**To:** design. **Subject:** kick-off, robot hand that plays glove puppets

The university's puppetry archive has recorded old masters of the glove puppet, joint by joint. It needs a right robot hand that wears a real puppet and replays those recordings for visitors and students. The archive's own laboratory will build two a year.

What the hand must do:
- Follow 23 recorded angles independently: three at the wrist and four in each of the five digits.
- Turn ±80°, bow ±40° and tilt sideways ±25° at the wrist. Finger and thumb joints fold 80°, and each finger spreads 15° either way.
- Reach 180°/s at the wrist and 350°/s in the digits with the puppet on.
- Hold any pose through a scene with a 300 g puppet: 60 g of head on the index fingertip, 20 g of arm each on thumb and middle fingertip, and 200 g of robe on the palm.

What it must fit:
- The puppet's neck has a 20 mm bore, which takes the last 20 mm of the index finger.
- The robe hides at most 270 mm from the wrist's bow axis to the longest fingertip.
- The stage plate has four M5 holes on 96 x 156 mm.
- The supply (5 V, 100 W) and the computer, which sends angles over I²C, exist and stand apart.

Other needs:
- At most 1.2 kg without supply and computer, since one person carries it between rooms.
- Indoor use, up to 35 °C.
- A stop button out of the moving hand's way. Releasing it, or the return of power, must move nothing. When power goes, no finger may strike the stage plate.
- Any failed drive is changed within 30 minutes, without cutting or soldering a wire.
- Materials and bought parts: at most 1,200 euros a hand.

The maker is the laboratory's prototype workshop, with one technician and no money for tooling that serves only this product.

# The design

**What the puppet asks of each joint**

The bow axis carries most. Puppet, five digits, palm and one wrist motor come to about 0.55 kg, centred some 135 mm above the axis and 20 mm behind it. I allow 45° of travel. Leaning back that far takes 5.4 N x (0.135 + 0.020) m x 0.707 = 0.59 N m.

In the index finger the head counts. Its 0.59 N acts 86 mm from the base joint, which makes 0.051 N m, or about 0.059 with the finger's own weight. At the middle joint the head asks 0.59 x 0.047 = 0.028 N m, and at the tip joint 0.015.

**Motors in the fingers, not behind the wrist**

Cords from motors in the base would make light fingers. But twenty joints pulled both ways need forty cords through three wrist axes, and each changes length as the wrist moves. One technician can't tension and repair that in half an hour.

So each joint gets its own motor, which drives its link directly. Gearmotors with separate encoders at about 80 euros would cost 1,600 for the digits alone. Hobby servos contain gears, position sensor and controller, and the cost aim decides for them.

I count on a third of stall torque for long holding. Three sizes share one 8 x 12 mm case section:
- 23.5 mm long, 0.27 N m at stall, holds 0.09: index spread and base joint. The next size holds 0.05, less than the 0.059 needed.
- 20 mm, 0.15 N m, holds 0.05: the other knuckles, all middle joints and the index tip.
- 16 mm, 0.035 N m, holds 0.012: the other tips. The thumb's middle joint needs 0.013 with the puppet's arm at the thumb's very end, just too much for this size, so it takes the 20 mm servo.

The wrist takes three standard 40 x 20 mm servos of 2.1 N m, which hold 0.70.

**Three wrist axes within a robe's length**

The turn servo stands upright in a cradle on the base. Its horn carries an L-shaped yoke, the bow servo lies across that, and a second cradle round the bow servo carries the tilt horn. The tilt axis lies only 6 mm above the bow axis.

From bow axis to middle fingertip the hand measures 6 + 134.5 + 97 = 237.5 mm. Stacking the two servos a case length apart would add 34.4 mm and break the 270 mm limit.

**A palm that lets the wires through**

A closed palm shell would hide the works, but the robe does that already, and a shell would shut in the leads. I use an open frame: a 100 x 25 x 4 mm band with the knuckles 30 mm apart, struts, a 15 x 6 mm post and a foot on the tilt servo's ear. A 13 mm square bar carries the thumb's tab, leaned 42° and rolled 40° so that the thumb can swing to the puppet's neck.

The weakest section is 15 x 4 mm, just above the post. If the band's top edge is blocked while the bow servo stalls, 15 N acts 60 mm above it: 0.9 N m / 40 mm³ = 22.5 MPa. PLA takes about 50, but the sharp step at the post's top raises the stress there. It needs a radius, which the model doesn't have yet.

**Knuckles and fingers round the servos**

Spread and base servo sit crossed in one block on the frame's palm side. Each pocket is walled all round. Low ribs bite 0.04 mm into the case and take the torque without play, and one ear screw only keeps the servo in.

The horns lie in keyhole pockets with similar ribs. Each link hangs on its servo's output from one side, which leaves the other side free for leads. The index tip narrows from 17 to 15.6 mm; across its rounded corners it measures 18 mm at most.

**Printed and folded, for two hands a year**

No mould pays at two a year, and 21 printed pieces of 17 shapes would need many. Frame, blocks and fingers are filament-printed in PLA, which is stiff and stays well below its softening point at 35 °C. Pilot holes are drilled afterwards.

The wrist brackets and the base are 2 mm aluminium 5052, laser-cut and folded, so they need no tooling of their own. The base's cover and tray hold about 110 cm³ of sheet: 0.30 kg in aluminium, 0.87 kg in steel. Steel would take the hand past 1.2 kg.

**Stopping without a brake**

A self-locking worm would hold the wrist without power, but it wastes more than half the motor's work, and the wrist has to be quick. I let the hand sink instead. Folded tabs catch the bow servo at 48° and the tilt servo at 33°, each 3° past its travel. Under stall torque and weight together, a case that bears at the very end of a tilt tab puts 135 N x 12 mm / 8 mm³ = 202 MPa into the tab's arm; yield is 193. The tabs and their arms must be made wider or thicker.

The stop button's contact and a latch feed the transistor that switches the servo supply. Only the start button sets the latch. Both buttons sit on the rear wall, behind the back of the hand.

**Leads across a moving wrist**

Two 16-channel pulse chips on the I²C bus serve the 23 servos from one board in the base. With everything stalled the servos draw 2 x 1 + 14 x 0.5 + 4 x 0.25 + 3 x 2.7 = 18.1 A, within the supply's 20. Each digit and each wrist servo has its own fuse.

Each digit's four leads end in small plugs below the frame's struts, and a loom goes on to the base. A cord hangs the loom from a strut and a cable tie holds it to the lid, so no plug carries a pull.

**Building and repairing it**

Servos go into blocks and tips first. Tip, sleeve, base segment and block are then joined, plugs threaded ahead. The five digits go on the frame. Tilt servo, second cradle and bow servo are joined apart and go on the yoke once the base is closed. The palm's foot is then screwed to the tilt servo's ear, with a tapped strip behind it. The looms are plugged and tied last.

To change a digit's servo, take off its horn, undo the ear screw and draw it out with its lead. A fingertip's servo needs the middle joint's servo out too, so that its plug can pass.

**Check against the memo**

- 23 independent axes: met.
- Travel: met joint by joint, with wrist ±90°, ±45° and ±30°, bends of 90° and at least 20° of spread each way. Neighbouring fingers can collide, and only the computer keeps them apart, so its limits for neighbouring angles must be settled before the first show.
- Speed: to be tested. Falling in line with load, the wrist gives 300 x (1 - 0.59/2.1) = 216°/s and the slowest digit joint about 470°/s, without inertia.
- Holding 300 g: to be tested. The bow needs 0.59 of 0.70 N m, the tilt an estimated 0.44 of 0.70, and the thumb's middle joint 0.013 of 0.05 with the puppet's arm at the thumb's very end. The drag of the looms is not counted.
- Neck: met, 18 mm in 20.
- Robe: met, 237.5 mm.
- Stage plate: met, with four holes on 96 x 156 mm.
- Supply and I²C: met, 18.1 A at 5 V.
- Mass: not shown yet. Adding up the pieces gives about 0.9 kg before cables, against 1.2 allowed, so it must be weighed.
- 35 °C: to be tested where PLA touches a servo that holds for long.
- Restart: met by the latch.
- Place of the stop button: missed. A forward bow stays clear of it, but a hand turned 90° and tilted can bring the thumb out over the rear wall. Before release both buttons must go into a small box on a lead, beyond the reach of hand and puppet, which has to be measured; the box adds to the mass. The length of its lead, and how the base holds that lead against a pull, have to be worked out too. The model still has both buttons on the rear wall.
- Limp hand: to be tested for the shock of the fall on the tabs, once these are stronger. At rest on them, even a thumb hanging straight down stays about 45 mm above the plate.
- Repair in 30 minutes: no wire is cut or soldered; the time is to be tested, and fingertips are the slow case.
- Cost: not costed. All materials and bought parts have to be priced against the 1,200 euros. Hobby servos, a single sheet thickness and tool-free processes serve it.
- No product tooling: met.

The weak spot is a blocked wrist. With the band's edge blocked and the tilt servo stalled, the yoke sees 2.1 x 186.5/134.5 + 0.44 = 3.35 N m, or 201 MPa on its 25 x 2 mm section. That is just over yield, and a block lower on the palm is worse. If the turn servo stalls against a blocked thumb, the bow servo's cradle sees 2.3 N m / 11.3 mm³ = 204 MPa in its ear tabs. This stays open: before release the yoke and the bow servo's cradle need thicker or wider sections, worked out for the lower block too. Until then a bent one must be replaced: straightened at its fold, the aluminium can crack.

design.py (build123d, millimetres) builds the pieces and their assembly, and ends with product, the parts list, where each made piece names the folder of its shop programs. Its other words: bodies: what moves as one, the first standing still; joins: how the copies of a body hold; joints: a tree, each at 0 in the pose drawn; stops: copies that meet at the end of a range; cables: drawn only; order: each copy with the way it comes from, and how far; show: about six seconds of the product at work; stands: false if it is held, hung or bolted down; mounted: what a wall, door or bench holds; yearly: how many are made in a year; spec: the ratings, loads, sizes and flows of such a product; drives: what moves each axis; tools: tool points with their payload. Part 1 of 2:

FILE: design.py
"""Puppet-operating robot hand: a right hand of 23 servo axes, seen from its back."""
import math
from typing import NamedTuple

from build123d import *


FIT = 0.2  # play a side in printed pockets
RUN = 0.5  # gap between two printed pieces that pass each other
LEAD_IN = 0.4  # chamfer at the mouths of pockets and seats
RIB_FOOT, RIB_LAND, RIB_BITE = 1.2, 0.4, 0.04  # ribs round each small servo's pocket, which take up its play
PRINT_CORNER = 0.4  # radius of the frame's acute corners
M3_CLEAR = 3.4
M3_HEAD_CLEAR = 6.5

# Sub-micro servos of the digits, in three lengths of one section: shaft along z, the middle of the case at z = 0, its long end at -x
MINI_W, MINI_H, MINI_AXIS, MINI_CORNER, MINI_EDGE = 8, 12, 4, 2, 1
MINI_EAR, MINI_EAR_T, MINI_EAR_SEAT, MINI_EAR_PITCH = 3.6, 1, 2.5, 2  # one ear; that at the output end is clipped off
MINI_CASE_SCREW = 2  # its head shows in the case's bottom
MINI_BOSS_D, MINI_BOSS_TOP = 7.6, 7.5
MINI_SPLINE_D, MINI_TEETH, MINI_SPLINE_TOP = 3, 20, 11
MINI_SCREW, MINI_SCREW_L, MINI_HEAD_CLEAR = 1.6, 4, 3.6
EAR_SCREW_L, EAR_PILOT, EAR_PILOT_L = 6, 1.2, 5.6
MINI_LEAD_Z = -4.5  # where the lead leaves the output end
HORN_FACE, HORN_FOOT, HORN_HUB, HORN_SEAT = 12.5, 7.8, 5, 11.6
HORN_REACH, HORN_W, HORN_T, HUB_BORE = 7.5, 3, 1.2, 5.1
HORN_RAMP = 0.3  # lead-in of the two ribs that grip a horn's arm
TAB_KEYHOLE = 12  # reach of the horn's pocket in the thumb tab
ARM_SCREW, ARM_SCREW_L, ARM_SCREW_AT, ARM_PILOT, ARM_PILOT_L = 1.2, 4, 6, 0.9, 3.4  # through the horn's outer hole

# In-line connectors of the servo leads, three ways at 1.25: width, thickness, length
LEAD_PLUG, LEAD_SOCKET, LEAD_SLEEVE, LEAD_PITCH = (5.5, 3.2, 4), (7, 4.2, 7), (5.5, 3.2, 8), 1.25
LEAD_PLUG_IN, LEAD_KEY, LEAD_GRIP = 3, 0.8, 0.04  # how deep the plug goes in; its two cut corners; the ridge that grips it

# Standard servos of the wrist: shaft along z, the ears' underside at z = 0, the long end at -x
SERVO_L, SERVO_W, SERVO_AXIS, SERVO_UP, SERVO_DOWN = 40.4, 20, 10.1, 10, 26.7
SERVO_EARS, SERVO_EAR_T, SERVO_HOLES, SERVO_HOLE = 54.5, 2.5, (49.5, 10), 4.4
SERVO_BOSS_D, SERVO_BOSS_TOP, SERVO_GEAR_D, SERVO_LEAD_Z = 13, 11.6, 10, -22.7
SERVO_SCREWS, SERVO_SCREW_D, SERVO_SCREW_H = (35.8, 15.6), 3, 1.2  # the four that close the case
SPLINE_D, SPLINE_TEETH, SPLINE_TOP = 5.9, 25, 15.4  # standard 25-tooth servo spline
SERVO_MID = SERVO_AXIS - SERVO_L / 2
DISC_D, DISC_T, DISC_FACE, DISC_HUB, DISC_CIRCLE = 20, 3, 17, 9, 14  # standard disc horn, four M3 on a circle of 14

# Wrist brackets
SHEET, BEND_R = 2, 2
YOKE_W, YOKE_REACH, YOKE_RISE = 25, 26, 46  # width; turn axis to the upright and to the free end; underside to the bend axis
HEAD_ROOM = 3  # for screw heads between servo and cradle
CRADLE_L, CRADLE_NECK, CRADLE_STEP, CRADLE_EDGE = 58, 43, -23, 11
CRADLE_WING = 11  # each tab of the standing cradle, which carries the whole hand, is this much wider at its fold
CRADLE_BACK = SERVO_W / 2 + HEAD_ROOM
CRADLE_FLOOR = SERVO_DOWN + HEAD_ROOM
CRADLE_HORN = (-6, -15)  # where the tilt axis meets the cradle's back: x, z
CRADLE_WINDOW, CRADLE_RELIEF = 41, 2.5  # between the tabs; the notches beside their bends
CORNER_R = 2  # free corners of the sheet pieces
CRADLE_FEET = [(x, y) for x in (-26, 5) for y in (-4, 6)]
BEND_CATCH, TILT_CATCH = 20, 17  # from each axis to the two folded tabs that catch the limp wrist
CATCH_W, CATCH_LAP, CATCH_CORNER = 12, 4, 1  # a tab's width, and how far it reaches over its servo's flank
CATCH_PAST = 3  # degrees beyond each end of the range

# Palm frame: the plate's face at y = 0, its top edge at z = 0
PLATE_W, PLATE_BAND, PLATE_T, PLATE_CORNER = 100, 25, 4, 6
KNUCKLE_PITCH = 30
OUTER_WINDOW = [(22.5, -PLATE_BAND), (36, -PLATE_BAND), (15, -42)]
MIDDLE_WINDOW = [(-9, -PLATE_BAND), (9, -PLATE_BAND), (0, -43.5)]
POST_W, POST_T, POST_TOP = 15, 6, -60
FOOT_MID, FOOT_W, FOOT_FRONT, FOOT_TOP, FOOT_BOTTOM, FOOT_CORNER = 2, 26, -10, -91, -104, 1.5
FOOT_X = FOOT_MID - FOOT_W / 2, FOOT_MID + FOOT_W / 2
EAR_SEAT = -1.5  # the tilt servo's ear lies behind the foot
STRIP_W, STRIP_T = 8, 3  # tapped strip that clamps this ear in its rebate
BAR_REACH, BAR_FRONT = 60, -9
TAB_AT, TAB_LEAN, TAB_ROLL = (-73, -3.5, -78.5), 42, 40  # the thumb's swing axis
TAB_W, TAB_L, TAB_END = 15, 29, 6
TAB_EDGE = 0.8  # radius of the tab's edges
WRIST_DROP = -FOOT_BOTTOM + FIT + SERVO_L - SERVO_AXIS  # the plate's top edge to the tilt axis

# Digits: x across, y toward the palm, z along; each link's origin is on its own joint
KNUCKLE_DEPTH, KNUCKLE_RISE = 24, 3  # the base joint lies behind the plate's face and above the spread axis
BASE_AXIS = Pos(0, KNUCKLE_DEPTH, KNUCKLE_RISE)
BLOCK_HALF, BLOCK_TOP, BLOCK_LUG, BLOCK_WALL, BLOCK_HEEL = 6, -3.5, 4, 2, 3.5  # a lug under each servo takes its ear screw
BLOCK_SIDE, BLOCK_LEAD_IN = 7.5, 0.3  # half width over the walls of the base joint's pocket
BLOCK_FRONT = HORN_FACE - MINI_H / 2 - FIT - BLOCK_WALL  # 0.3 behind the plate, which backs it under a hard push
BLOCK_BACK = KNUCKLE_DEPTH + MINI_W / 2 + FIT + BLOCK_WALL
CHEEK_IN, CHEEK_HALF, CHEEK_TAIL, CHEEK_TOP = 9.8, 4.5, 4, 10  # the side plates that take the horns
CHEEK_BOSS = 8  # a side plate that alone carries its link is thickened inward to here
ROOT, ROOT_ROOM = 1.4, 6.7  # a base segment begins this far above its axis; on the palm side, this far
SLEEVE_LAP = 3.6  # a sleeve reaches past each axis
RELIEF = 30  # slant of the cuts on the palm side that let a joint fold
POCKET_LIP = 7.8  # from a joint to the blunt lip of its servo's pocket on the palm side
SKIN, THUMB_SKIN, BASE_WALL = 1.3, 2, 1.6
PAD_SLOPE = 1.2  # a fingertip's end lies this much toward the nail
FULL, FULL_INSIDE = 2.4, 2.8  # fullness of the sections: 2 is an ellipse
WIRE_WAY = (1.5, 4.6)  # for two flat leads side by side under the servo's bottom
PLUG_WAY = (4.5, 6.5, 5)  # lets a plug through the pocket's floor beside a lead, and begins this far above it
BASE_PILOT_L = 7  # in a base segment the ear screw's pilot runs through into that way; the screw ends 0.7 short of it
GUSSET_CLEAR, GUSSET_REACH = 5.1, 4  # from each axis; past the middle of the back
SLIT = 6.6  # a sleeve is open from here to its side plate, above the tip's servo
THUMB_ARM_TOP, THUMB_NECK, THUMB_HOLDER, THUMB_HOLDER_Z = 10, 6, (15, 11.2), (-21, -8.5)
THUMB_PAD_HALF, THUMB_PADS, THUMB_RELIEF = 6, (8.6, 13.4), 60  # the thumb sleeve's side plate is parted between these heights
TIE_D, TIE_Z, THUMB_TIE_Z = 0.8, -8.5, 22.2  # wire ties that hold the leads to each knuckle block and to the thumb link
TIE_GROOVE = 1  # across a knuckle block's front
TIED_LEADS, TIED_WRAP = (BLOCK_HALF + 1.5, 15), (8.3, -8.7)  # the middle of what each of them holds

# Looms
THIN_WRAP, THICK_WRAP, WRIST_LEAD = 4, 8, 3.5
LEAD_TAIL = LEAD_SOCKET[2] + LEAD_SLEEVE[2]  # from the mouth of an in-line connector to its thick wrap
# Each thick wrap hangs by a cord from the left or the right outer strut, this far from the window's point
LOOM_TIES = {"index": (-1, 2.6), "thumb": (-1, 4.6), "little": (1, 2.6), "ring": (1, 4.6), "middle": (1, 6.6)}
HITCH = 3  # from the head of the wrap to the cord's hitch


class Mini(NamedTuple):
    """A size of sub-micro servo, with its figures at 5 V."""
    name: str
    length: float
    grams: float
    stall: float  # N m
    amps: float  # at stall
    speed: float  # degrees a second, without load

    @property
    def end(self):
        return MINI_AXIS - self.length

    @property
    def ear_hole(self):
        return self.end - MINI_EAR_PITCH


SHORT = Mini("Finger servo", 16, 2.5, 0.035, 0.25, 600)  # for the lightly loaded outer joints
MEDIUM = Mini("Knuckle servo", 20, 5, 0.15, 0.5, 600)
LONG = Mini("Index servo", 23.5, 8, 0.27, 1, 600)  # for the knuckle that carries the puppet's head


class Digit(NamedTuple):
    name: str
    drop: float  # the spread axis under the plate's top edge
    lengths: tuple  # base, middle, tip
    halves: tuple  # half widths: root, middle joint, tip joint, where the dome begins
    spread: tuple  # range
    pose: tuple
    servos: tuple = (MEDIUM, MEDIUM, MEDIUM, SHORT)  # of the same four joints
    back: float = 0  # how far the base joint bends backward
    side: int = 1  # the horns lie toward +x or -x
    horn_up: bool = False  # the spread horn's arm points up


INDEX = Digit("index", 9, (39, 21, 27), (10, 9.1, 8.5, 7.8), (-30, 20), (-20, 43, 5, 5), (LONG, LONG, MEDIUM, MEDIUM))
MIDDLE = Digit("middle", 5, (47, 21, 31), (10, 9.1, 8.5, 7.9), (-20, 40), (31, 14, 3, 3))
RING = Digit("ring", 9, (46, 21, 29), (10, 9.1, 8.5, 7.9), (-20, 45), (36, 19, 5, 3))
LITTLE = Digit("little", 19, (36, 16, 24), (9.8, 8.8, 8.5, 8.2), (-20, 45), (36, 20, 10, 10), horn_up=True)
THUMB = Digit("thumb", 0, (38, 22, 33), (0, 11.2, 9.3, 8.2), (-25, 45), (-21, -9, 4, 6), back=15, side=-1)
FINGERS = [INDEX, MIDDLE, RING, LITTLE]
DIGITS = [*FINGERS, THUMB]
BEND_RANGE = 90
TURN_RANGE, WRIST_BEND_RANGE, TILT_RANGE = 90, 45, 30  # each way
WRIST_BEND, WRIST_TILT = 0, 19
# The in-line connectors hang in fours at the heads of the thick wraps: place, from the wrist centre, and heading
PLUG_BUNDLES = {"index": ((13, -53, 72), (0.35, -0.1, -1)), "middle": ((48, -44, 45), (0.15, -0.1, -1)), "ring": ((35, -48, 70), (0.1, 0.1, -1)),
                "little": ((21, -39.5, 70), (-1, 0, -0.5)), "thumb": ((-3, -51, 67), (-0.85, -0.1, -1))}

# Base with the servo driver board
BASE_W, BASE_D, BASE_Y, BASE_ROOM = 130, 140, -46, 35
BASE_GAP = 0.3  # between tray and cover
TRAY_D, TRAY_H = BASE_D - 2 * (SHEET + BASE_GAP), SHEET + BASE_ROOM - BASE_GAP
LEDGE_W, LEDGE, BENCH_HOLE = 114, 16, 5.5  # the floor stands out in front and behind, for four M5 cap screws with washers that belong to the bench
BENCH_HOLES = [(x, BASE_Y + y * (BASE_D + LEDGE) / 2) for x in (-48, 48) for y in (-1, 1)]
LID_TOP, WALL_FOOT = BASE_ROOM + 2 * SHEET, SHEET + BASE_GAP
PILLARS = [(x, BASE_Y + y) for x in (-55, 55) for y in (-60, 60)]
PILLAR_AF, PILLAR_THREAD = 5.5, 8
STUD_D, STUD_L = 3, 8  # self-clinching studs carry the pillars, so that the floor lies flat on the bench
BOARD_W, BOARD_D, BOARD_T, BOARD_Y, BOARD_DROP = 100, 74, 1.6, -33, 8
BOARD_HOLES, BOARD_HOLE = [(x, y) for x in (-45.5, 45.5) for y in (-32.5, 32.5)], 3.2
BOARD_TOP = LID_TOP - SHEET - BOARD_DROP
# Sockets on the board, by their middles; their pins run along y
DIGIT_SOCKETS = {"thumb": (-31, -16), "index": (25, -16), "middle": (42, -16), "ring": (42, 11), "little": (-14, -16)}
LATCH_SIDE = {"thumb": -1, "index": -1, "middle": 1, "ring": 1, "little": 1}  # along x: each latch faces away from its neighbour
WRIST_SOCKETS = {"turn": (-22, 14), "bend": (-34, 14), "tilt": (4, -29)}
SUPPLY_SOCKET, COMPUTER_SOCKET, STOP_SOCKET = (26, 24), (-44, 16), (-4, 29)
COMPUTER_WAYS, STOP_WAYS = 5, 4
# Each loom and lead that crosses the wrist leaves its socket in this direction, is tied to the lid, and runs on so far before it turns back
LID_RUNS = {"thumb": (-90, 26), "index": (-90, 26), "middle": (-90, 38), "ring": (-60, 26), "little": (-90, 22), "bend": (-135, 12), "tilt": (-90, 38)}
LID_TIE_AT, LID_SLOT = 26, (4, 2)  # from the socket's middle; each of the tie's two slots
STRAP_W, STRAP_T, STRAP_HEAD = 2.5, 1, (4.7, 5, 3.6)  # cable tie 2.5 x 100
LAMP, LAMP_HOLE = (12, -19), 5  # lit while the servos have power; the lid has a hole above it
MICRO_PITCH, MICRO_WAYS, MICRO_BODY, MICRO_PLUG, MICRO_DEEP = 3, 6, (7.4, 21.7, 9.9), (6.8, 18.8, 14), 6.4  # Micro-Fit 3.0, 2 x 6
MICRO_LATCH = 2
KK_PITCH, KK_W, KK_BASE, KK_WALL, KK_PLUG = 2.54, 5.8, 3.2, 11.7, (4.6, 12.7)  # KK 254 with a friction lock
KK_GRIP = 0.04  # the plug's contacts spring on the pins
XT_PITCH, XT_BODY, XT_PIN = 7.2, (8.2, 15.6, 16), 4.4  # XT60
PIN, PIN_TAIL, MICRO_HOLE, KK_HOLE = 0.64, 3.2, 1.02, 1.19
MICRO_PEGS = [(2.44, -10.5), (2.44, 10.5)]
WINDOW_PLAY = 1
STOP_HOLE, STOP_D, STOP_COLLAR, STOP_COLLAR_H = 16.2, 16, 20, 5  # 16 mm panel button
STOP_HEAD, STOP_HEAD_H, STOP_RISE, STOP_TRAVEL = 30, 14, 27, 4
STOP_NECK, STOP_NUT_H, STOP_DEEP, STOP_TAB, STOP_TABS = 9.5, 4, 28, 6, 13
STOP_X, STOP_Z = -26, 20  # both buttons are behind the back of the hand, out of reach of a bow
START_HOLE, START_D, START_HEAD, START_HEAD_H, START_CAP, START_TRAVEL = 12.2, 12, 14, 1.5, 9, 1.5  # 12 mm panel button
START_NECK, START_DEEP, START_NUT, START_NUT_H, START_TAB, START_TABS = 12, 18, 14, 3, 5, 5
START_X, START_Z = 26, 20

UP = (Align.CENTER, Align.CENTER, Align.MIN)
DOWN = (Align.CENTER, Align.CENTER, Align.MAX)
CUT = Mode.SUBTRACT


# Features that several pieces share

def block(xs, ys, zs, mode=Mode.ADD):
    """A box between two values on each axis."""
    with Locations(tuple(sum(pair) / 2 for pair in (xs, ys, zs))):
        Box(*(abs(pair[1] - pair[0]) for pair in (xs, ys, zs)), mode=mode)


def both(half):
    return -half, half


def teeth(d, count):
    """The outline of a fine servo spline."""
    with BuildSketch() as outline:
        Polygon(*[Vector(d / 2 * (1 - 0.08 * (k % 2)), 0).rotate(Axis.Z, 180 * k / count) for k in range(2 * count)], align=None)
    return outline.sketch


def skin(rows, full=FULL):
    """A smooth finger-shaped solid along z through rows of (z, half width, depth to the back, depth to the palm)."""
    sections = []
    for z, half, back, palm in rows:
        points = []
        for k in range(16):
            c, s = math.cos(k * math.pi / 8), math.sin(k * math.pi / 8)
            r = (abs(c) ** full + abs(s) ** full) ** (-1 / full)
            points.append(Vector(half * r * c, (palm - back) / 2 + (palm + back) / 2 * r * s, z))
        sections.append(Wire([Edge.make_spline(points, periodic=True, parameters=list(range(17)))]))
    return Solid.make_loft(sections)


def shaft_plane(side, z=0, way=1):
    """Where a servo lies across a link: its shaft toward that side at height z, its output end up (way 1) or down."""
    return Plane((0, 0, z), x_dir=(0, 0, way), z_dir=(side, 0, 0))


def spread_plane(way=1):
    """Where a spread servo stands behind the plate, or its horn in it."""
    return Plane((0, HORN_FACE, 0), x_dir=(0, 0, way), z_dir=(0, -1, 0))


def horn_seat(plane, bend=True, reach=HORN_REACH):
    """Keyhole pocket for a small horn, with a pilot for the arm's screw. At a bend it has a groove for the spline to slide in by."""
    hub = HUB_BORE / 2
    with BuildPart(mode=Mode.PRIVATE) as seat:
        with BuildSketch(Plane.XY.offset(HORN_FACE)):
            SlotCenterPoint(((reach - HORN_W / 2) / 2, 0), (0, 0), HORN_W + 2 * FIT)
        extrude(amount=-HORN_T)
        with BuildSketch(Plane.YZ):  # a rib along each flank takes the arm's torque, so that the screw only holds it down
            with Locations((HORN_W / 2, HORN_FACE)):
                Polygon((FIT, 0), (-RIB_BITE, -HORN_RAMP), (-RIB_BITE, -HORN_T), (FIT, -HORN_T), align=None)
            mirror(about=Plane.YZ)
        extrude(amount=ARM_SCREW_AT, dir=(1, 0, 0), mode=CUT)
        with Locations((0, 0, HORN_FACE)):
            Cylinder(hub, HORN_FACE - MINI_BOSS_TOP, align=DOWN)
            Cone(hub, hub + LEAD_IN, LEAD_IN, align=DOWN)
        with Locations((ARM_SCREW_AT, 0, HORN_FACE - HORN_T)):
            Cylinder(ARM_PILOT / 2, ARM_PILOT_L, align=DOWN)
        if bend:
            block((-CHEEK_TAIL - 1, 0), both(MINI_SPLINE_D / 2 + FIT), (MINI_BOSS_TOP, MINI_SPLINE_TOP + FIT))
    add(plane.location * seat.part, mode=CUT)


def pilot(plane, servo, depth=EAR_PILOT_L):
    """Pilot hole for the ear screw of a small servo."""
    with Locations(plane.location * Pos(servo.ear_hole, 0, MINI_EAR_SEAT)):
        Cylinder(EAR_PILOT / 2, depth, align=DOWN, mode=CUT)


def ribbed_pocket(plane, servo, mouth, lead_in=LEAD_IN, lip=None):
    """Room for a small servo's case. Low ribs grip it all round behind the mouth and the lip, and by its flanks at the floor."""
    floor, rings, ramp = servo.end - FIT, [mouth - lead_in, *([lip] if lip else [])], (RIB_FOOT - RIB_LAND) / 2
    with BuildPart(mode=Mode.PRIVATE) as room:
        for x, play in ((mouth, FIT + lead_in), (mouth - lead_in, FIT)):
            with BuildSketch(Plane.YZ.offset(x)):
                RectangleRounded(MINI_W + 2 * play, MINI_H + 2 * play, MINI_EDGE + play - FIT)
        loft(ruled=True)
        extrude(room.faces().sort_by(Axis.X)[0], amount=mouth - lead_in - floor)
        for across, half, starts in ((Plane.XY, MINI_W / 2, [*rings, floor + RIB_FOOT]), (Plane.XZ, MINI_H / 2, rings)):
            with BuildSketch(across):
                with Locations(*[(x, half) for x in starts]):
                    Polygon((0, FIT), (-RIB_FOOT, FIT), (ramp - RIB_FOOT, -RIB_BITE), (-ramp, -RIB_BITE), align=None)
                mirror(about=Plane.XZ)
            extrude(amount=MINI_H, both=True, mode=CUT)
    add(plane.location * room.part, mode=CUT)


def servo_pocket(plane, servo, mouth=-SLEEVE_LAP - RUN, lip=-POCKET_LIP, depth=EAR_PILOT_L):
    """Pocket that a small servo is pushed into, ear first, with the way for its screw."""
    head = MINI_HEAD_CLEAR / 2 + FIT / 2
    ribbed_pocket(plane, servo, mouth, lip=lip)
    with BuildPart(mode=Mode.PRIVATE) as room:
        block((servo.ear_hole, servo.end), both(head), (MINI_EAR_SEAT, MINI_H / 2 + FIT))
        block((servo.end - MINI_EAR - FIT, servo.end - FIT), both(MINI_W / 2 + FIT), (MINI_EAR_SEAT, MINI_EAR_SEAT + MINI_EAR_T + 2 * FIT))
        with Locations((servo.ear_hole, 0, MINI_EAR_SEAT)):
            Cylinder(head, CHEEK_IN, align=UP)
    add(plane.location * room.part, mode=CUT)
    pilot(plane, servo, depth)


def palm_relief(z, way):
    """Slants the palm side of a segment's end, whose joint is at z; the segment lies above it (way 1) or below."""
    start, slope, far = (SLEEVE_LAP + RUN) / math.cos(math.radians(RELIEF)), math.tan(math.radians(RELIEF)), 15
    with BuildSketch(Plane.YZ) as wedge:
        Polygon((-start / slope, z), (far, z), (far, z + way * (start + far * slope)), align=None)
    extrude(wedge.sketch, amount=far, both=True, mode=CUT)
    block(both(MINI_H / 2 + FIT), (0, far), (z, z + way * POCKET_LIP), CUT)


def horn_holes(mode=Mode.ADD):
    """Holes in a bracket for a disc horn and its centre screw."""
    Circle(M3_HEAD_CLEAR / 2, mode=mode)
    with PolarLocations(DISC_CIRCLE / 2, 4):
        Circle(M3_CLEAR / 2, mode=mode)


def knuckle_x(digit):
    return (FINGERS.index(digit) - 1.5) * KNUCKLE_PITCH


def mount(digit):
    """A digit's place on the palm frame."""
    if digit is THUMB:
        return Pos(*TAB_AT) * Rot(0, -TAB_LEAN, 0) * Rot(0, 0, -TAB_ROLL)
    return Pos(knuckle_x(digit), 0, -digit.drop)


def spread_horn(digit):
    return mount(digit) * spread_plane(1 if digit.horn_up else -1).location


EAR_Z = FOOT_BOTTOM - FIT + (SERVO_HOLES[0] - SERVO_L) / 2


# Printed pieces

def make_palm_frame():
    with BuildPart() as frame:
        with BuildSketch(Plane.XZ) as plate:
            half = [(POST_W / 2, POST_TOP), (PLATE_W / 2, -PLATE_BAND), (PLATE_W / 2, 0)]
            Polygon(*half, *[(-x, z) for x, z in reversed(half)], align=None)
            fillet(plate.vertices().group_by(Axis.Y)[-1], PLATE_CORNER)
            for window in (MIDDLE_WINDOW, OUTER_WINDOW, [(-x, z) for x, z in OUTER_WINDOW]):
                Polygon(*window, align=None, mode=CUT)
            fillet([corner for opening in plate.face().inner_wires() for corner in opening.vertices()], PRINT_CORNER)
        extrude(amount=PLATE_T, dir=(0, 1, 0))
        block(both(POST_W / 2), (PLATE_T - POST_T, PLATE_T), (FOOT_TOP, POST_TOP))
        block(FOOT_X, (FOOT_FRONT, PLATE_T), (FOOT_BOTTOM, FOOT_TOP))
        fillet(frame.edges().filter_by(Axis.Y).filter_by_position(Axis.Z, FOOT_BOTTOM, FOOT_TOP).group_by(Axis.X)[-1], FOOT_CORNER)
        with BuildSketch(Plane.XZ.offset(-PLATE_T)) as bar:  # thumb bar, mitred square to the tab
            mitre = (FOOT_TOP - FOOT_BOTTOM) / math.tan(math.radians(TAB_LEAN))
            Polygon((-BAR_REACH, FOOT_BOTTOM), (FOOT_X[0], FOOT_BOTTOM), (FOOT_X[0], FOOT_TOP), (mitre - BAR_REACH, FOOT_TOP), align=None)
            fillet(bar.vertices().sort_by(Axis.X)[0], PRINT_CORNER)
        extrude(amount=PLATE_T - BAR_FRONT, dir=(0, -1, 0))
        with BuildPart(mode=Mode.PRIVATE) as tab:
            block(both(TAB_W / 2), (0, PLATE_T), (-TAB_L, TAB_END))
            fillet(tab.edges().filter_by_position(Axis.Z, -TAB_L / 2, TAB_END), TAB_EDGE)
        add(mount(THUMB) * tab.part)
        split(bisect_by=Plane.XZ.offset(-PLATE_T))
        # Rebate and screw holes for the ear of a standard servo and its nut strip
        block([FOOT_MID + x for x in both(SERVO_W / 2 + FIT)], (EAR_SEAT, PLATE_T), (FOOT_BOTTOM, EAR_Z + STRIP_W / 2 + FIT), CUT)
        with BuildSketch(Plane.XZ):
            with Locations(*[(FOOT_MID + x, EAR_Z) for x in both(SERVO_HOLES[1] / 2)]):
                Circle(M3_CLEAR / 2)
        extrude(amount=-FOOT_FRONT, mode=CUT)
        for digit in DIGITS:
            horn_seat(Plane(spread_horn(digit)), bend=False, reach=TAB_KEYHOLE if digit is THUMB else HORN_REACH)
    return frame.part


def knuckle_block(digit):
    """Holds the spread servo and, crossed behind it, the base joint's servo, each in a pocket that is walled all round."""
    spread, bend = digit.servos[:2]
    half, deep = MINI_W / 2 + FIT, MINI_H / 2 + FIT
    ear, parting = HORN_FACE - MINI_EAR_SEAT, KNUCKLE_DEPTH - half
    low, heel, floor = spread.end - BLOCK_LUG, KNUCKLE_RISE + bend.end - BLOCK_LUG, KNUCKLE_RISE + bend.end - FIT
    across = Plane(BASE_AXIS * shaft_plane(digit.side).location)
    with BuildPart() as knuckle:
        with BuildSketch(Plane.YZ):
            Polygon((BLOCK_FRONT, BLOCK_TOP), (BLOCK_FRONT, spread.end + RUN), (HORN_FACE - deep, spread.end + RUN), (ear, spread.end - FIT), (ear, low),
                    (parting - KNUCKLE_RISE, low), (parting, heel), (BLOCK_BACK - BLOCK_HEEL, heel), (BLOCK_BACK, heel + BLOCK_HEEL), (BLOCK_BACK, BLOCK_TOP), align=None)
        extrude(amount=BLOCK_SIDE, both=True)
        for flank in ((-BLOCK_SIDE, -BLOCK_HALF), (BLOCK_HALF, BLOCK_SIDE)):  # room for the leads, and for the next block
            block(flank, (BLOCK_FRONT, HORN_FACE + deep), (low, BLOCK_TOP), CUT)
            block(flank, (BLOCK_FRONT, BLOCK_BACK), (low, floor - BLOCK_WALL / 2), CUT)
        ribbed_pocket(spread_plane(), spread, BLOCK_TOP, BLOCK_LEAD_IN)
        ribbed_pocket(across, bend, BLOCK_TOP - KNUCKLE_RISE, BLOCK_LEAD_IN)
        block((digit.side * MINI_EAR_SEAT, digit.side * BLOCK_SIDE), (parting, KNUCKLE_DEPTH + half), (low, floor), CUT)  # room for the ear
        with BuildSketch(Plane.XZ):  # room for the output's boss
            Circle(MINI_BOSS_D / 2 + RUN)
        extrude(amount=-HORN_FACE, mode=CUT)
        if digit is not THUMB:
            with BuildSketch(Plane.YZ):  # the groove's lower flank slants, so that it prints without support
                with Locations((BLOCK_FRONT, TIE_Z + TIE_GROOVE / 2)):
                    Polygon((0, 0), (0, -2 * TIE_GROOVE), (TIE_GROOVE, -TIE_GROOVE), (TIE_GROOVE, 0), align=None)
            extrude(amount=BLOCK_HALF, both=True, mode=CUT)
        pilot(spread_plane(), spread)
        pilot(across, bend)
    return knuckle.part


def make_index_block():
    return knuckle_block(INDEX)


def make_knuckle_block():
    return knuckle_block(MIDDLE)


def make_thumb_block():
    # The knuckle block in mirror image, without the groove for a tie; it too takes the 20 mm servos that the puppet's arm needs
    return knuckle_block(THUMB)


def base_segment(digit):
    """Hollow first segment: the base joint's horn in its side plate, the middle joint's servo in its end."""
    length, root, neck, servo = digit.lengths[0], digit.halves[0], digit.halves[1], digit.servos[2]
    end, hollow, lane = length - SLEEVE_LAP - RUN, length + servo.ear_hole - 4, -MINI_H / 2 - FIT - WIRE_WAY[0]
    waist = root - (root - neck) / 4
    with BuildPart() as segment:
        add(skin([(ROOT, root, root, root), ((ROOT + end) / 2, waist, waist, waist), (end, neck, neck, neck)]))
        block((CHEEK_IN, HORN_FACE), both(CHEEK_HALF), (-CHEEK_TAIL, CHEEK_TOP))
        block((root - BASE_WALL, CHEEK_IN), both(CHEEK_HALF), (ROOT, CHEEK_TOP))
        inner = root - BASE_WALL
        add(skin([(ROOT - 1, inner, inner, inner), (hollow - inner / 2, *[waist - BASE_WALL] * 3)]), mode=CUT)
        add(skin([(hollow - inner / 2, *[waist - BASE_WALL] * 3), (hollow, *[inner / 2] * 3)]), mode=CUT)
        block((CHEEK_BOSS, CHEEK_IN), both(CHEEK_HALF), (-CHEEK_TAIL, CHEEK_TOP))
        block((0, CHEEK_BOSS), both(MINI_BOSS_D / 2 + RUN), (ROOT, MINI_BOSS_D / 2 + RUN), CUT)
        for half, start in ((BLOCK_SIDE + RUN, 0), (root, CHEEK_HALF)):  # room for the knuckle block in a full bend
            block(both(half), (start, root + 1), (0, ROOT_ROOM), CUT)
        palm_relief(length, -1)
        if digit is LITTLE:  # a flat on the palm side leaves room for the fingertip in a fist
            flat, foot = digit.lengths[1] - digit.halves[2] - RUN, length - digit.lengths[2] + digit.halves[3]
            with BuildSketch(Plane.YZ):
                Polygon((flat, length), (flat, foot), (root, foot - (root - flat) / math.tan(math.radians(RELIEF))), (root, length), align=None)
            extrude(amount=root, both=True, mode=CUT)
        servo_pocket(shaft_plane(1, length), servo, depth=BASE_PILOT_L)
        block((lane, RUN - MINI_H / 2), both(WIRE_WAY[1] / 2), (ROOT, length), CUT)
        block((lane, lane + PLUG_WAY[0]), both(PLUG_WAY[1] / 2), (ROOT, length + servo.end + PLUG_WAY[2]), CUT)
        horn_seat(shaft_plane(1))
    return segment.part


def sleeve(digit):
    """Middle segment: a shell over the ends of two servos, with both their horns in its side plate."""
    length, side, low, high = digit.lengths[1], digit.side, digit.halves[1], digit.halves[2] + 0.2
    bottom, top, belly = -SLEEVE_LAP, length + SLEEVE_LAP, (low + high) / 2 + 0.25
    rows = [(bottom - 1, low), (length / 2, belly), (top + 1, high)]
    a, b, far = math.radians(THUMB_RELIEF if digit is THUMB else RELIEF), math.radians(RELIEF), 15
    rise = (SLEEVE_LAP / math.cos(b) + length * math.tan(b) - SLEEVE_LAP / math.cos(a)) / (math.tan(a) + math.tan(b))
    room, half, wall = MINI_H / 2 + FIT + 0.1, MINI_W / 2 + FIT + 0.1, THUMB_SKIN if digit is THUMB else SKIN
    with BuildPart() as hollow:
        add(skin([(z, *[r - wall] * 3) for z, r in rows], FULL_INSIDE))
        if digit is not THUMB:
            with BuildSketch(Plane.XY.offset(GUSSET_CLEAR)):  # gusset from the side plate to the back, between the two servos
                Polygon((CHEEK_IN, 0), (-GUSSET_REACH, -belly), (CHEEK_IN, -belly), align=None)
            extrude(amount=length - 2 * GUSSET_CLEAR, dir=(0, 0, 1), mode=CUT)
    with BuildPart() as shell:
        add(skin([(z, r, r, r) for z, r in rows]))
        block((side * room, side * CHEEK_IN), both(CHEEK_HALF), (bottom, top))
        add(hollow.part, mode=CUT)
        with BuildSketch(Plane.YZ):
            Polygon((-far, bottom), (0, bottom), (SLEEVE_LAP * math.cos(a), -SLEEVE_LAP * math.sin(a)),
                    (SLEEVE_LAP / math.cos(a) + rise * math.tan(a), rise),
                    (SLEEVE_LAP * math.cos(b), length + SLEEVE_LAP * math.sin(b)), (0, top), (-far, top), align=None)
            with Locations((0, 0), (0, length)):
                Circle(SLEEVE_LAP)
        extrude(amount=far, both=True, mode=Mode.INTERSECT)
        for z, out in ((half, bottom), (length - half, top)):  # room for each servo to swing to the palm side
            block((-side * room, side * (MINI_BOSS_TOP + FIT + 0.1)), (-half, far), (out, z), CUT)
        for lip in ((bottom, -HUB_BORE / 2), (length + HUB_BORE / 2, top)):  # blunts the lip of each spline's groove
            block((side * room, side * CHEEK_IN), (0, far), lip, CUT)
        if digit is THUMB:
            block(both(THUMB_HOLDER[0] / 2 + RUN), (0, far), (bottom, ROOT_ROOM), CUT)
            block((0, far), (1 - half, far), (length - SLEEVE_LAP, top), CUT)  # notch that shows the tip's servo
            for heights in ((bottom, THUMB_PADS[0]), (THUMB_PADS[1], top)):
                block((-HORN_FACE, -CHEEK_IN), both(THUMB_PAD_HALF), heights)
        else:
            block((SLIT, CHEEK_IN), both(far), (length - half, top), CUT)
            block((CHEEK_IN, HORN_FACE), both(CHEEK_HALF), (bottom, top))
        horn_seat(shaft_plane(side))
        horn_seat(shaft_plane(side, length, -1))
    return shell.part


def fingertip(digit):
    """Domed last segment, with its own joint's servo in its foot."""
    length, foot, half = digit.lengths[2], digit.halves[2], digit.halves[3]
    start, dome = SLEEVE_LAP + RUN, 1.15 * half
    steps = max(2, round((length - dome - start) / 3))
    rows = [(start + (length - dome - start) * k / steps, foot + (half - foot) * (k / steps) ** 2) for k in range(steps)]
    rows += [(length - dome + dome * math.sin(math.radians(a)), half * math.cos(math.radians(a))) for a in (0, 18, 35, 50, 63, 75, 85)]

    def lean(z):
        """The nail's side runs straight, and the pad slopes toward it."""
        return (foot - half + PAD_SLOPE) * ((z - start) / (length - start)) ** 2

    with BuildPart() as tip:
        add(skin([(z, r, r + lean(z), r - lean(z)) for z, r in rows]))
        palm_relief(0, 1)
        servo_pocket(shaft_plane(digit.side, 0, -1), digit.servos[3])
    return tip.part


def make_index_base():
    return base_segment(INDEX)


def make_middle_base():
    return base_segment(MIDDLE)


def make_ring_base():
    return base_segment(RING)


def make_little_base():
    return base_segment(LITTLE)


def make_finger_sleeve():
    return sleeve(MIDDLE)


def make_little_sleeve():
    return sleeve(LITTLE)


def make_thumb_sleeve():
    return sleeve(THUMB)


def make_index_tip():
    return fingertip(INDEX)


def make_middle_tip():
    return fingertip(MIDDLE)


def make_ring_tip():
    return fingertip(RING)


def make_little_tip():
    return fingertip(LITTLE)


def make_thumb_tip():
    return fingertip(THUMB)


def make_thumb_link():
    """Open first link of the thumb: side plate, cross arm, neck and the holder of the next servo."""
    length = THUMB.lengths[0]
    with BuildPart() as link:
        block((-HORN_FACE, -CHEEK_BOSS), both(CHEEK_HALF), (-CHEEK_TAIL, THUMB_ARM_TOP))
        block((-CHEEK_BOSS, THUMB_NECK / 2), both(CHEEK_HALF), (ROOT_ROOM, THUMB_ARM_TOP))
        block(both(THUMB_NECK / 2), both(THUMB_NECK / 2), (THUMB_ARM_TOP, length + THUMB_HOLDER_Z[0]))
        block(both(THUMB_HOLDER[0] / 2), both(THUMB_HOLDER[1] / 2), [length + z for z in THUMB_HOLDER_Z])
        servo_pocket(shaft_plane(-1, length), THUMB.servos[2], THUMB_HOLDER_Z[1], lip=None)
        horn_seat(shaft_plane(-1))
    return link.part


# Sheet-metal pieces

def bent(plane, outer, inner, width):
    """A bent strip: the outline outer less the outline inner, with their folds rounded. A fold is a corner with a third item."""
    with BuildSketch(plane) as strip:
        for corners, radius, mode in ((outer, BEND_R + SHEET, Mode.ADD), (inner, BEND_R, CUT)):
            Polygon(*[c[:2] for c in corners], align=None, mode=mode)
            folds = [Vector(c[:2]) for c in corners if len(c) > 2]
            fillet([v for v in strip.vertices() if any((Vector(v) - f).length < 0.01 for f in folds)], radius)
    extrude(strip.sketch, amount=width / 2, both=True)


def channel(plane, left, right, bottom, top, width):
    """A U of sheet, by its outside; a U whose top lies under its bottom opens downward."""
    way = math.copysign(SHEET, top - bottom)
    bent(plane, [(left, top), (left, bottom, "fold"), (right, bottom, "fold"), (right, top)],
         [(left + SHEET, top), (left + SHEET, bottom + way, "fold"), (right - SHEET, bottom + way, "fold"), (right - SHEET, top)], width)


def catch_edge(across, joint_range):
    """How far toward a wrist servo's long end a tab at this distance from its shaft must reach, to meet its flank just past the range."""
    angle = math.radians(joint_range + CATCH_PAST)
    return (across * math.cos(angle) - SERVO_W / 2) / math.sin(angle)


CATCH_REACH = SHEET + DISC_FACE - SERVO_UP + CATCH_LAP  # a tab's length, from the far side of its bracket
BEND_CATCH_MID = YOKE_RISE + catch_edge(BEND_CATCH, WRIST_BEND_RANGE) - CATCH_W / 2
TILT_CATCH_MID = CRADLE_HORN[0] - catch_edge(TILT_CATCH, TILT_RANGE) + CATCH_W / 2
CRADLE_FOLD = BEND_R - CRADLE_FLOOR  # where the cradle's back ends


def make_yoke():
    """L-bracket from the turn servo's horn up to the bend servo's, with a tab on each side of that servo to catch it."""
    out, top = YOKE_REACH + SHEET, YOKE_RISE + YOKE_W / 2
    with BuildPart() as yoke:
        bent(Plane.XZ, [(-YOKE_REACH, 0), (out, 0, "fold"), (out, top), (-YOKE_REACH, top)],
             [(-YOKE_REACH, SHEET), (YOKE_REACH, SHEET, "fold"), (YOKE_REACH, top), (-YOKE_REACH, top)], YOKE_W)
        fillet(yoke.edges().filter_by(Axis.Z).group_by(Axis.X)[0], CORNER_R)
        with BuildSketch(Plane.YZ.offset(YOKE_REACH)):
            with Locations((0, YOKE_RISE)):
                Rectangle(YOKE_W, YOKE_W / 2, align=(Align.CENTER, Align.MIN))
                Circle(YOKE_W / 2, mode=CUT)
        extrude(amount=SHEET, mode=CUT)
        channel(Plane.YX.offset(-BEND_CATCH_MID), *both(BEND_CATCH + SHEET), out, out - CATCH_REACH, CATCH_W)
        arms = yoke.edges().filter_by_position(Axis.Z, *[BEND_CATCH_MID + z for z in both(CATCH_W / 2 + FIT)])
        fillet(arms.filter_by(Axis.X).filter_by_position(Axis.Y, *both(YOKE_W / 2 + FIT)), CORNER_R)
        fillet(yoke.edges().filter_by(Axis.Y).filter_by_position(Axis.Z, YOKE_RISE / 2, top).group_by(Axis.X)[0], CATCH_CORNER)
        with BuildSketch(Plane.YZ.offset(YOKE_REACH)):
            with Locations((0, YOKE_RISE)):
                horn_holes()
        extrude(amount=SHEET, mode=CUT)
        with BuildSketch():
            horn_holes()
        extrude(amount=SHEET, mode=CUT)
    return yoke.part


def servo_cradle(standing):
    """Servo bracket, about its servo's origin: two tabs under the ears, and a back for a disc horn.
    It has either a flange to stand on, or a tab on each side of the horn's servo to catch it."""
    back, floor, far = -CRADLE_BACK - SHEET, -CRADLE_FLOOR - SHEET, 2 * CRADLE_L
    length = CRADLE_L + 2 * CRADLE_WING if standing else CRADLE_L
    with BuildPart() as cradle:
        bent(Plane.YZ.offset(SERVO_MID), [(CRADLE_EDGE, floor), (CRADLE_EDGE, 0), (back, 0, "fold"), (back, floor, "fold")],
             [(CRADLE_EDGE, -CRADLE_FLOOR), (CRADLE_EDGE, -SHEET), (-CRADLE_BACK, -SHEET, "fold"), (-CRADLE_BACK, -CRADLE_FLOOR, "fold")], length)
        block([SERVO_MID + x for x in both(CRADLE_WINDOW / 2)], both(far), (-BEND_R - SHEET, 0), CUT)
        with BuildSketch(Plane.XZ.offset(CRADLE_BACK)):
            with Locations((SERVO_MID, -BEND_R - SHEET)), GridLocations(CRADLE_WINDOW - CRADLE_RELIEF, 0, 2, 1):
                SlotOverall(2 * CRADLE_RELIEF, CRADLE_RELIEF, rotation=90)
        extrude(amount=SHEET, mode=CUT)
        for way in (-1, 1):
            block((SERVO_MID + way * CRADLE_NECK / 2, way * far), both(far), (floor, CRADLE_STEP), CUT)
        if standing:
            corners = cradle.edges().filter_by(Axis.Z).group_by(Axis.Y)[-1] + cradle.edges().filter_by_position(Axis.Z, CRADLE_STEP - FIT, CRADLE_STEP + FIT)
            chamfer([edge for edge in corners if abs(edge.center().X - SERVO_MID) > length / 2 - FIT], CRADLE_WING)
        steps = cradle.edges().filter_by(Axis.Y).filter_by_position(Axis.Z, CRADLE_STEP - FIT, CRADLE_STEP + FIT)
        fillet(steps + cradle.edges().filter_by(Axis.Z).group_by(Axis.Y)[-1], CORNER_R)
        if standing:
            with BuildSketch(Plane.XY.offset(floor)):
                with Locations(*CRADLE_FEET):
                    Circle(M3_CLEAR / 2)
            extrude(amount=SHEET, mode=CUT)
        else:
            block(both(far), both(far), (floor, CRADLE_FOLD), CUT)
            fillet(cradle.edges().filter_by(Axis.Y).group_by(Axis.Z)[0], CORNER_R)
            channel(Plane.ZY.offset(-TILT_CATCH_MID), *[CRADLE_HORN[1] + z for z in both(TILT_CATCH + SHEET)], -CRADLE_BACK, -CRADLE_BACK - CATCH_REACH, CATCH_W)
            arms = cradle.edges().filter_by_position(Axis.X, *[TILT_CATCH_MID + x for x in both(CATCH_W / 2 + FIT)])
            fillet(arms.filter_by(Axis.Y).filter_by_position(Axis.Z, CRADLE_FOLD - FIT, FIT - BEND_R - SHEET), CATCH_CORNER)
            fillet(cradle.edges().filter_by(Axis.Z).group_by(Axis.Y)[0], CATCH_CORNER)
        with BuildSketch(Plane.XZ.offset(CRADLE_BACK)):
            with Locations(CRADLE_HORN):
                horn_holes()
        extrude(amount=SHEET, mode=CUT)
        with BuildSketch():  # the hole pattern of a standard servo
            with Locations((SERVO_MID, 0)), GridLocations(*SERVO_HOLES, 2, 2):
                Circle(M3_CLEAR / 2)
        extrude(amount=-SHEET, mode=CUT)
    return cradle.part


def make_cradle():
    return servo_cradle(standing=True)


def make_bend_cradle():
    return servo_cradle(standing=False)


def make_nut_strip():
    """Lies behind the tilt servo's ear, where the rebate keeps it from turning, and takes the two palm screws."""
    with BuildPart() as strip:
        Box(SERVO_W, STRIP_W, STRIP_T, align=DOWN)
        with GridLocations(SERVO_HOLES[1], 0, 2, 1):
            Hole(1.5)
    return strip.part


def lid_windows():
    """Middle, width and length of each window that a socket stands in."""
    sizes = [((x + LATCH_SIDE[name] * MICRO_LATCH / 2, y), MICRO_BODY[0] + MICRO_LATCH, MICRO_BODY[1]) for name, (x, y) in DIGIT_SOCKETS.items()]
    sizes += [(at, KK_W, 3 * KK_PITCH) for at in WRIST_SOCKETS.values()]
    sizes += [(COMPUTER_SOCKET, KK_W, COMPUTER_WAYS * KK_PITCH), (SUPPLY_SOCKET, *XT_BODY[:2])]
    return [((x, BOARD_Y + y), w + 2 * WINDOW_PLAY, length + 2 * WINDOW_PLAY) for (x, y), w, length in sizes]


def lid_holes():
    return [*PILLARS, *[(x, BOARD_Y + y) for x, y in BOARD_HOLES], *[(-y, x) for x, y in CRADLE_FEET]]


def lid_run(name):
    """On the lid above a socket's middle, x the way that its loom leaves."""
    x, y = (DIGIT_SOCKETS | WRIST_SOCKETS)[name]
    return Pos(x, BOARD_Y + y) * Rot(0, 0, LID_RUNS[name][0])


def lid_slots():
    return [lid_run(name) * Pos(LID_TIE_AT, y) for name in LID_RUNS for y in both((WRIST_LEAD + LID_SLOT[1]) / 2)]


def make_base_cover():
    """Lid with the front and rear walls; its top is z = 0."""
    with BuildPart() as cover:
        channel(Plane.YZ, BASE_Y - BASE_D / 2, BASE_Y + BASE_D / 2, 0, WALL_FOOT - LID_TOP, BASE_W)
        fillet(cover.edges().filter_by(Axis.Y).group_by(Axis.Z)[0], CORNER_R)
        with BuildSketch():
            for at, w, length in lid_windows():
                with Locations(at):
                    RectangleRounded(w, length, WINDOW_PLAY)
            with Locations(*lid_holes()):
                Circle(M3_CLEAR / 2)
            with Locations((LAMP[0], BOARD_Y + LAMP[1])):
                Circle(LAMP_HOLE / 2)
            with Locations(*lid_slots()):
                RectangleRounded(*LID_SLOT, RUN)
        extrude(amount=-SHEET, mode=CUT)
        with BuildSketch(Plane.XZ.offset(BASE_D / 2 - BASE_Y)):
            with Locations((STOP_X, STOP_Z - LID_TOP)):
                Circle(STOP_HOLE / 2)
            with Locations((START_X, START_Z - LID_TOP)):
                Circle(START_HOLE / 2)
        extrude(amount=-SHEET, mode=CUT)
    return cover.part


def make_base_tray():
    """Floor with the two side walls, and a ledge for the bench screws at each open end; its underside is z = 0."""
    with BuildPart() as tray:
        channel(Plane.XZ.offset(-BASE_Y), *both(BASE_W / 2), 0, TRAY_H, TRAY_D)
        fillet(tray.edges().filter_by(Axis.X).group_by(Axis.Z)[-1], CORNER_R)
        with BuildSketch():
            with Locations((0, BASE_Y)):
                RectangleRounded(LEDGE_W, BASE_D + 2 * LEDGE, 2 * CORNER_R)
        extrude(amount=SHEET)
        with BuildSketch():
            with Locations(*PILLARS):
                Circle(STUD_D / 2)
            with Locations(*BENCH_HOLES):
                Circle(BENCH_HOLE / 2)
        extrude(amount=SHEET, mode=CUT)
    return tray.part


# Driver board

def row(ways, pitch, x=0):
    return [(x, (k - (ways - 1) / 2) * pitch) for k in range(ways)]


MICRO_PINS = row(MICRO_WAYS, MICRO_PITCH, -MICRO_PITCH / 2) + row(MICRO_WAYS, MICRO_PITCH, MICRO_PITCH / 2)


def make_driver_board():
    sockets = [(at, [(LATCH_SIDE[name] * x, y) for x, y in MICRO_PINS + MICRO_PEGS], MICRO_HOLE) for name, at in DIGIT_SOCKETS.items()]
    sockets += [(at, row(3, KK_PITCH), KK_HOLE) for at in WRIST_SOCKETS.values()]
    sockets += [(COMPUTER_SOCKET, row(COMPUTER_WAYS, KK_PITCH), KK_HOLE), (STOP_SOCKET, row(STOP_WAYS, KK_PITCH), KK_HOLE)]
    sockets += [(SUPPLY_SOCKET, row(2, XT_PITCH), XT_PIN + 0.1)]
    with BuildPart() as board:
        with BuildSketch():
            Rectangle(BOARD_W, BOARD_D)
            with Locations(*BOARD_HOLES):
                Circle(BOARD_HOLE / 2, mode=CUT)
            for at, pins, d in sockets:
                with Locations(at), Locations(*pins):
                    Circle(d / 2, mode=CUT)
        extrude(amount=BOARD_T)
    return board.part


# Bought pieces

def mini_servo_case(servo):
    with BuildPart() as case:
        block((servo.end, MINI_AXIS), both(MINI_W / 2), both(MINI_H / 2))
        fillet(case.edges().filter_by(Axis.Z).group_by(Axis.X)[-1], MINI_CORNER)
        with BuildSketch(Plane.YZ):
            RectangleRounded(MINI_W, MINI_H, MINI_EDGE)
        extrude(amount=servo.length, both=True, mode=Mode.INTERSECT)
        block((servo.end - MINI_EAR, servo.end), both(MINI_W / 2), (MINI_EAR_SEAT, MINI_EAR_SEAT + MINI_EAR_T))
        Cylinder(MINI_BOSS_D / 2, MINI_BOSS_TOP, align=UP)
        with Locations((servo.ear_hole, 0, 0)):
            Hole(MINI_SCREW / 2 + 0.1)
        with BuildSketch(Plane.XY.offset(-MINI_H / 2)):  # the sunk head of the screw that closes the case
            with Locations((servo.end / 4, 0)):
                Circle(MINI_CASE_SCREW / 2 + FIT)
                Circle(MINI_CASE_SCREW / 2, mode=CUT)
        extrude(amount=LEAD_IN, mode=CUT)
        with Locations((0, 0, MINI_BOSS_TOP)):
            Cylinder(MINI_SPLINE_D / 2 + 0.03, MINI_H / 3, align=DOWN, mode=CUT)  # the output's bush
    return case.part


def make_mini_servo_output():
    with BuildPart() as output:
        with Locations((0, 0, MINI_BOSS_TOP - MINI_H / 3)):
            Cylinder(MINI_SPLINE_D / 2, MINI_H / 3 + 0.2, align=UP)
        extrude(Pos(0, 0, MINI_SPLINE_TOP) * teeth(MINI_SPLINE_D, MINI_TEETH), amount=MINI_BOSS_TOP - MINI_SPLINE_TOP)
        with Locations((0, 0, MINI_SPLINE_TOP)):
            Cylinder(MINI_SCREW / 2, MINI_SCREW_L + 0.5, align=DOWN, mode=CUT)
    return output.part

def make_mini_horn():
    with BuildPart() as horn:
        with Locations((0, 0, HORN_FOOT)):
            Cylinder(HORN_HUB / 2, HORN_FACE - HORN_FOOT, align=UP)
        with BuildSketch(Plane.XY.offset(HORN_FACE)):
            SlotCenterPoint(((HORN_REACH - HORN_W / 2) / 2, 0), (0, 0), HORN_W)
            with Locations((ARM_SCREW_AT, 0)):
                Circle(ARM_SCREW / 2 + 0.05, mode=CUT)
        extrude(amount=-HORN_T)
        extrude(Pos(0, 0, MINI_SPLINE_TOP) * teeth(MINI_SPLINE_D, MINI_TEETH), amount=HORN_FOOT - MINI_SPLINE_TOP, mode=CUT)
        with Locations((0, 0, HORN_FACE)):
            CounterBoreHole(MINI_SCREW / 2 + 0.1, MINI_HEAD_CLEAR / 2, HORN_FACE - HORN_SEAT)
    return horn.part


def make_wrist_servo_case():
    with BuildPart() as case:
        block((SERVO_AXIS - SERVO_L, SERVO_AXIS), both(SERVO_W / 2), (-SERVO_DOWN, SERVO_UP))
        fillet(case.edges().filter_by(Axis.Z), 1.5)
        chamfer(case.edges().group_by(Axis.Z)[0], 0.6)
        for z in (SERVO_UP / 2, 9 - SERVO_DOWN):  # seams between lid, middle and floor
            with BuildSketch(Plane.XY.offset(z)):
                with Locations((SERVO_MID, 0)):
                    Rectangle(SERVO_L + 1, SERVO_W + 1)
                    RectangleRounded(SERVO_L - 0.5, SERVO_W - 0.5, 1.3, mode=CUT)
            extrude(amount=0.25, mode=CUT)
        with BuildSketch():
            with Locations((SERVO_MID, 0)):
                RectangleRounded(SERVO_EARS, SERVO_W, 1.6)
                with GridLocations(*SERVO_HOLES, 2, 2):
                    Circle(SERVO_HOLE / 2, mode=CUT)
        extrude(amount=SERVO_EAR_T)
        Cylinder(SERVO_BOSS_D / 2, SERVO_BOSS_TOP, align=UP)
        with Locations((-8, 0, 0)):
            Cylinder(SERVO_GEAR_D / 2, SERVO_BOSS_TOP, align=UP)
        with Locations((0, 0, SERVO_BOSS_TOP)):
            Cylinder(SPLINE_D / 2 + 0.03, SERVO_UP, align=DOWN, mode=CUT)  # the output's ball bearings
        with Locations((SERVO_MID, 0, -SERVO_DOWN)), GridLocations(*SERVO_SCREWS, 2, 2):
            Cylinder(SERVO_SCREW_D / 2 + 0.1, SERVO_SCREW_H, align=UP, mode=CUT)
        block((SERVO_AXIS, SERVO_AXIS + 3), both(3), (SERVO_LEAD_Z - 2, SERVO_LEAD_Z + 2))  # the lead's grommet
    return case.part


def make_wrist_servo_output():
    with BuildPart() as output:
        with Locations((0, 0, SERVO_BOSS_TOP - SERVO_UP)):
            Cylinder(SPLINE_D / 2, SERVO_UP + 0.3, align=UP)
        extrude(Pos(0, 0, SPLINE_TOP) * teeth(SPLINE_D, SPLINE_TEETH), amount=SERVO_BOSS_TOP - SPLINE_TOP)
        with Locations((0, 0, SPLINE_TOP)):
            Cylinder(1.5, 5, align=DOWN, mode=CUT)
    return output.part


def make_wrist_servo_screw():
    with BuildPart() as head:
        Cylinder(SERVO_SCREW_D / 2, SERVO_SCREW_H, align=UP)
        Box(2, 0.4, 1, mode=CUT)
        Box(0.4, 2, 1, mode=CUT)
    return head.part


def make_disc_horn():
    foot = SERVO_BOSS_TOP + 0.5
    with BuildPart() as horn:
        with Locations((0, 0, DISC_FACE)):
            Cylinder(DISC_D / 2, DISC_T, align=DOWN)
            Cylinder(DISC_HUB / 2, DISC_FACE - foot, align=DOWN)
            Hole(1.6)
            with PolarLocations(DISC_CIRCLE / 2, 4):
                Hole(1.5)
        extrude(Pos(0, 0, SPLINE_TOP) * teeth(SPLINE_D, SPLINE_TEETH), amount=foot - SPLINE_TOP, mode=CUT)
    return horn.part


def screw(d, length, head, high, point=0):
    """Pan-head screw with a cross recess; a tapping screw has a point."""
    with BuildPart() as made:
        Cylinder(head / 2, high, align=UP)
        fillet(made.edges().group_by(Axis.Z)[-1], 0.5 * high)
        Cylinder(d / 2, length - point, align=DOWN)
        if point:
            with Locations((0, 0, point - length)):
                Cone(0.15, d / 2, point, align=DOWN)
        with Locations((0, 0, high)):
            Box(0.55 * head, 0.12 * head, high, mode=CUT)
            Box(0.12 * head, 0.55 * head, high, mode=CUT)
    return made.part


def make_horn_screw():
    return screw(MINI_SCREW, MINI_SCREW_L, 3.2, 1.3)


def make_ear_screw():
    return screw(MINI_SCREW, EAR_SCREW_L, 3, 1.3, point=1.3)


def make_arm_screw():
    return screw(ARM_SCREW, ARM_SCREW_L, 2.3, 1, point=1)


def make_m3_screw(length):
    return screw(3, length, 5.6, 2.4)


def make_lock_nut():
    with BuildPart() as nut:
        with BuildSketch():
            RegularPolygon(2.75, 6, major_radius=False, rotation=30)
        extrude(amount=2.4)
        Cylinder(2.6, 4, align=UP)
        Hole(1.5)
    return nut.part


def standoff(length):
    with BuildPart() as pillar:
        with BuildSketch():
            RegularPolygon(PILLAR_AF / 2, 6, major_radius=False, rotation=30)
        extrude(amount=length)
        with Locations((0, 0, 0), (0, 0, length - PILLAR_THREAD)):
            Cylinder(1.5, PILLAR_THREAD, align=UP, mode=CUT)
    return pillar.part


def make_base_stud():
    with BuildPart() as stud:
        Cylinder(STUD_D / 2, STUD_L, align=UP)
        chamfer(stud.edges().group_by(Axis.Z)[-1], 0.35)
    return stud.part


def wire_tie(corners, twist):
    """One turn of wire drawn tight round these corners; its ends are twisted together at this point."""
    with BuildPart() as tie:
        with BuildSketch() as turn:
            Polygon(*corners, align=None)
            offset(amount=TIE_D)
            Polygon(*corners, align=None, mode=CUT)
        extrude(turn.sketch, amount=TIE_D / 2, both=True)
        fillet([edge for face in tie.faces().filter_by(Plane.XY) for edge in face.outer_wire().edges()], 0.4 * TIE_D)
        with Locations(Pos(twist[0] + TIE_D, twist[1] - TIE_D) * Rot(-90, 0, 0)):
            Cylinder(0.9 * TIE_D, 5 * TIE_D, align=UP)
    return tie.part


def make_knuckle_tie():
    (x, y), front = TIED_LEADS, BLOCK_FRONT + TIE_GROOVE
    out = 2 * x - BLOCK_HALF
    return wire_tie([(-BLOCK_HALF, front), (BLOCK_HALF, front), (out, y - 2), (out, y + 2), (BLOCK_SIDE, BLOCK_BACK), (-BLOCK_SIDE, BLOCK_BACK),
                     (-BLOCK_SIDE, HORN_FACE + MINI_H / 2 + FIT)], (out, y + 2))


def make_thumb_tie():
    (x, y), (w, d), r = TIED_WRAP, (size / 2 for size in THUMB_HOLDER), 2.6
    return wire_tie([(-w, -d), (x - r / 2, y - r), (x + r, y - r / 2), (x + r, y + r), (w, d), (-w, d)], (x + r, y + r))


def loom_tie(digit):
    """Cord that takes a loom's pull past its plugs, on the palm frame: a turn round an outer strut,
    a leg down the middle of the four in-line connectors, and a hitch round the thick wrap."""
    side, along = LOOM_TIES[digit.name]
    _, corner, apex = (Vector(side * x, PLATE_T, z) for x, z in OUTER_WINDOW)
    ahead = (corner - apex).normalized()
    strut = Plane(apex + ahead * along, x_dir=Vector(0, side, 0).cross(ahead), z_dir=-ahead * side)
    rim = Axis((side * POST_W / 2, PLATE_T, POST_TOP), (side * (PLATE_W - POST_W) / 2, 0, -PLATE_BAND - POST_TOP))
    width = (rim.intersect(strut) - strut.origin).length
    bundle, hitch = PALM.inverse() * plug_bundle(digit), (THICK_WRAP + TIE_D) / 2 - FIT
    leg = [(bundle * Pos(x, 0, z)).position for x, z in ((0, -HITCH), (0, LEAD_TAIL + HITCH), (hitch, LEAD_TAIL + HITCH))]
    with BuildPart() as cord:
        add(strut.location * wire_tie([(0, 0), (width, 0), (width, PLATE_T), (0, PLATE_T)], (width, PLATE_T)))
        with BuildLine() as path:
            FilletPolyline(strut.from_local_coords((width + TIE_D, PLATE_T + 3 * TIE_D)), *leg, radius=2 * TIE_D)
        with BuildSketch(Plane(path.line @ 0, z_dir=path.line % 0)):
            Circle(TIE_D / 2)
        sweep(path=path.line)
        with Locations(bundle * Pos(0, 0, LEAD_TAIL + HITCH)):
            Torus(hitch, TIE_D / 2)
            with Locations(Pos(hitch, 0) * Rot(0, 90, 0)):
                Cylinder(0.9 * TIE_D, 2 * TIE_D)  # knot
    return cord.part


def make_index_loom_tie():
    return loom_tie(INDEX)


def make_middle_loom_tie():
    return loom_tie(MIDDLE)


def make_ring_loom_tie():
    return loom_tie(RING)


def make_little_loom_tie():
    return loom_tie(LITTLE)


def make_thumb_loom_tie():
    return loom_tie(THUMB)


def make_lid_tie():
    """Cable tie, drawn tight round a loom along x and the web between two slots of the lid, whose top is z = 0."""
    r = WRIST_LEAD / 2
    with BuildPart() as tie:
        with BuildSketch(Plane.YZ):
            for grow, mode in ((STRAP_T, Mode.ADD), (0, CUT)):
                with Locations((0, r)):
                    Circle(r + grow, mode=mode)
                    Rectangle(2 * (r + grow), r + SHEET + grow, align=(Align.CENTER, Align.MAX), mode=mode)
        extrude(amount=STRAP_W / 2, both=True)
        with Locations((0, 0, 2 * r)):
            Box(*STRAP_HEAD, align=UP)
        fillet(tie.faces().sort_by(Axis.Z)[-1].edges(), STRAP_T / 2)
    return tie.part
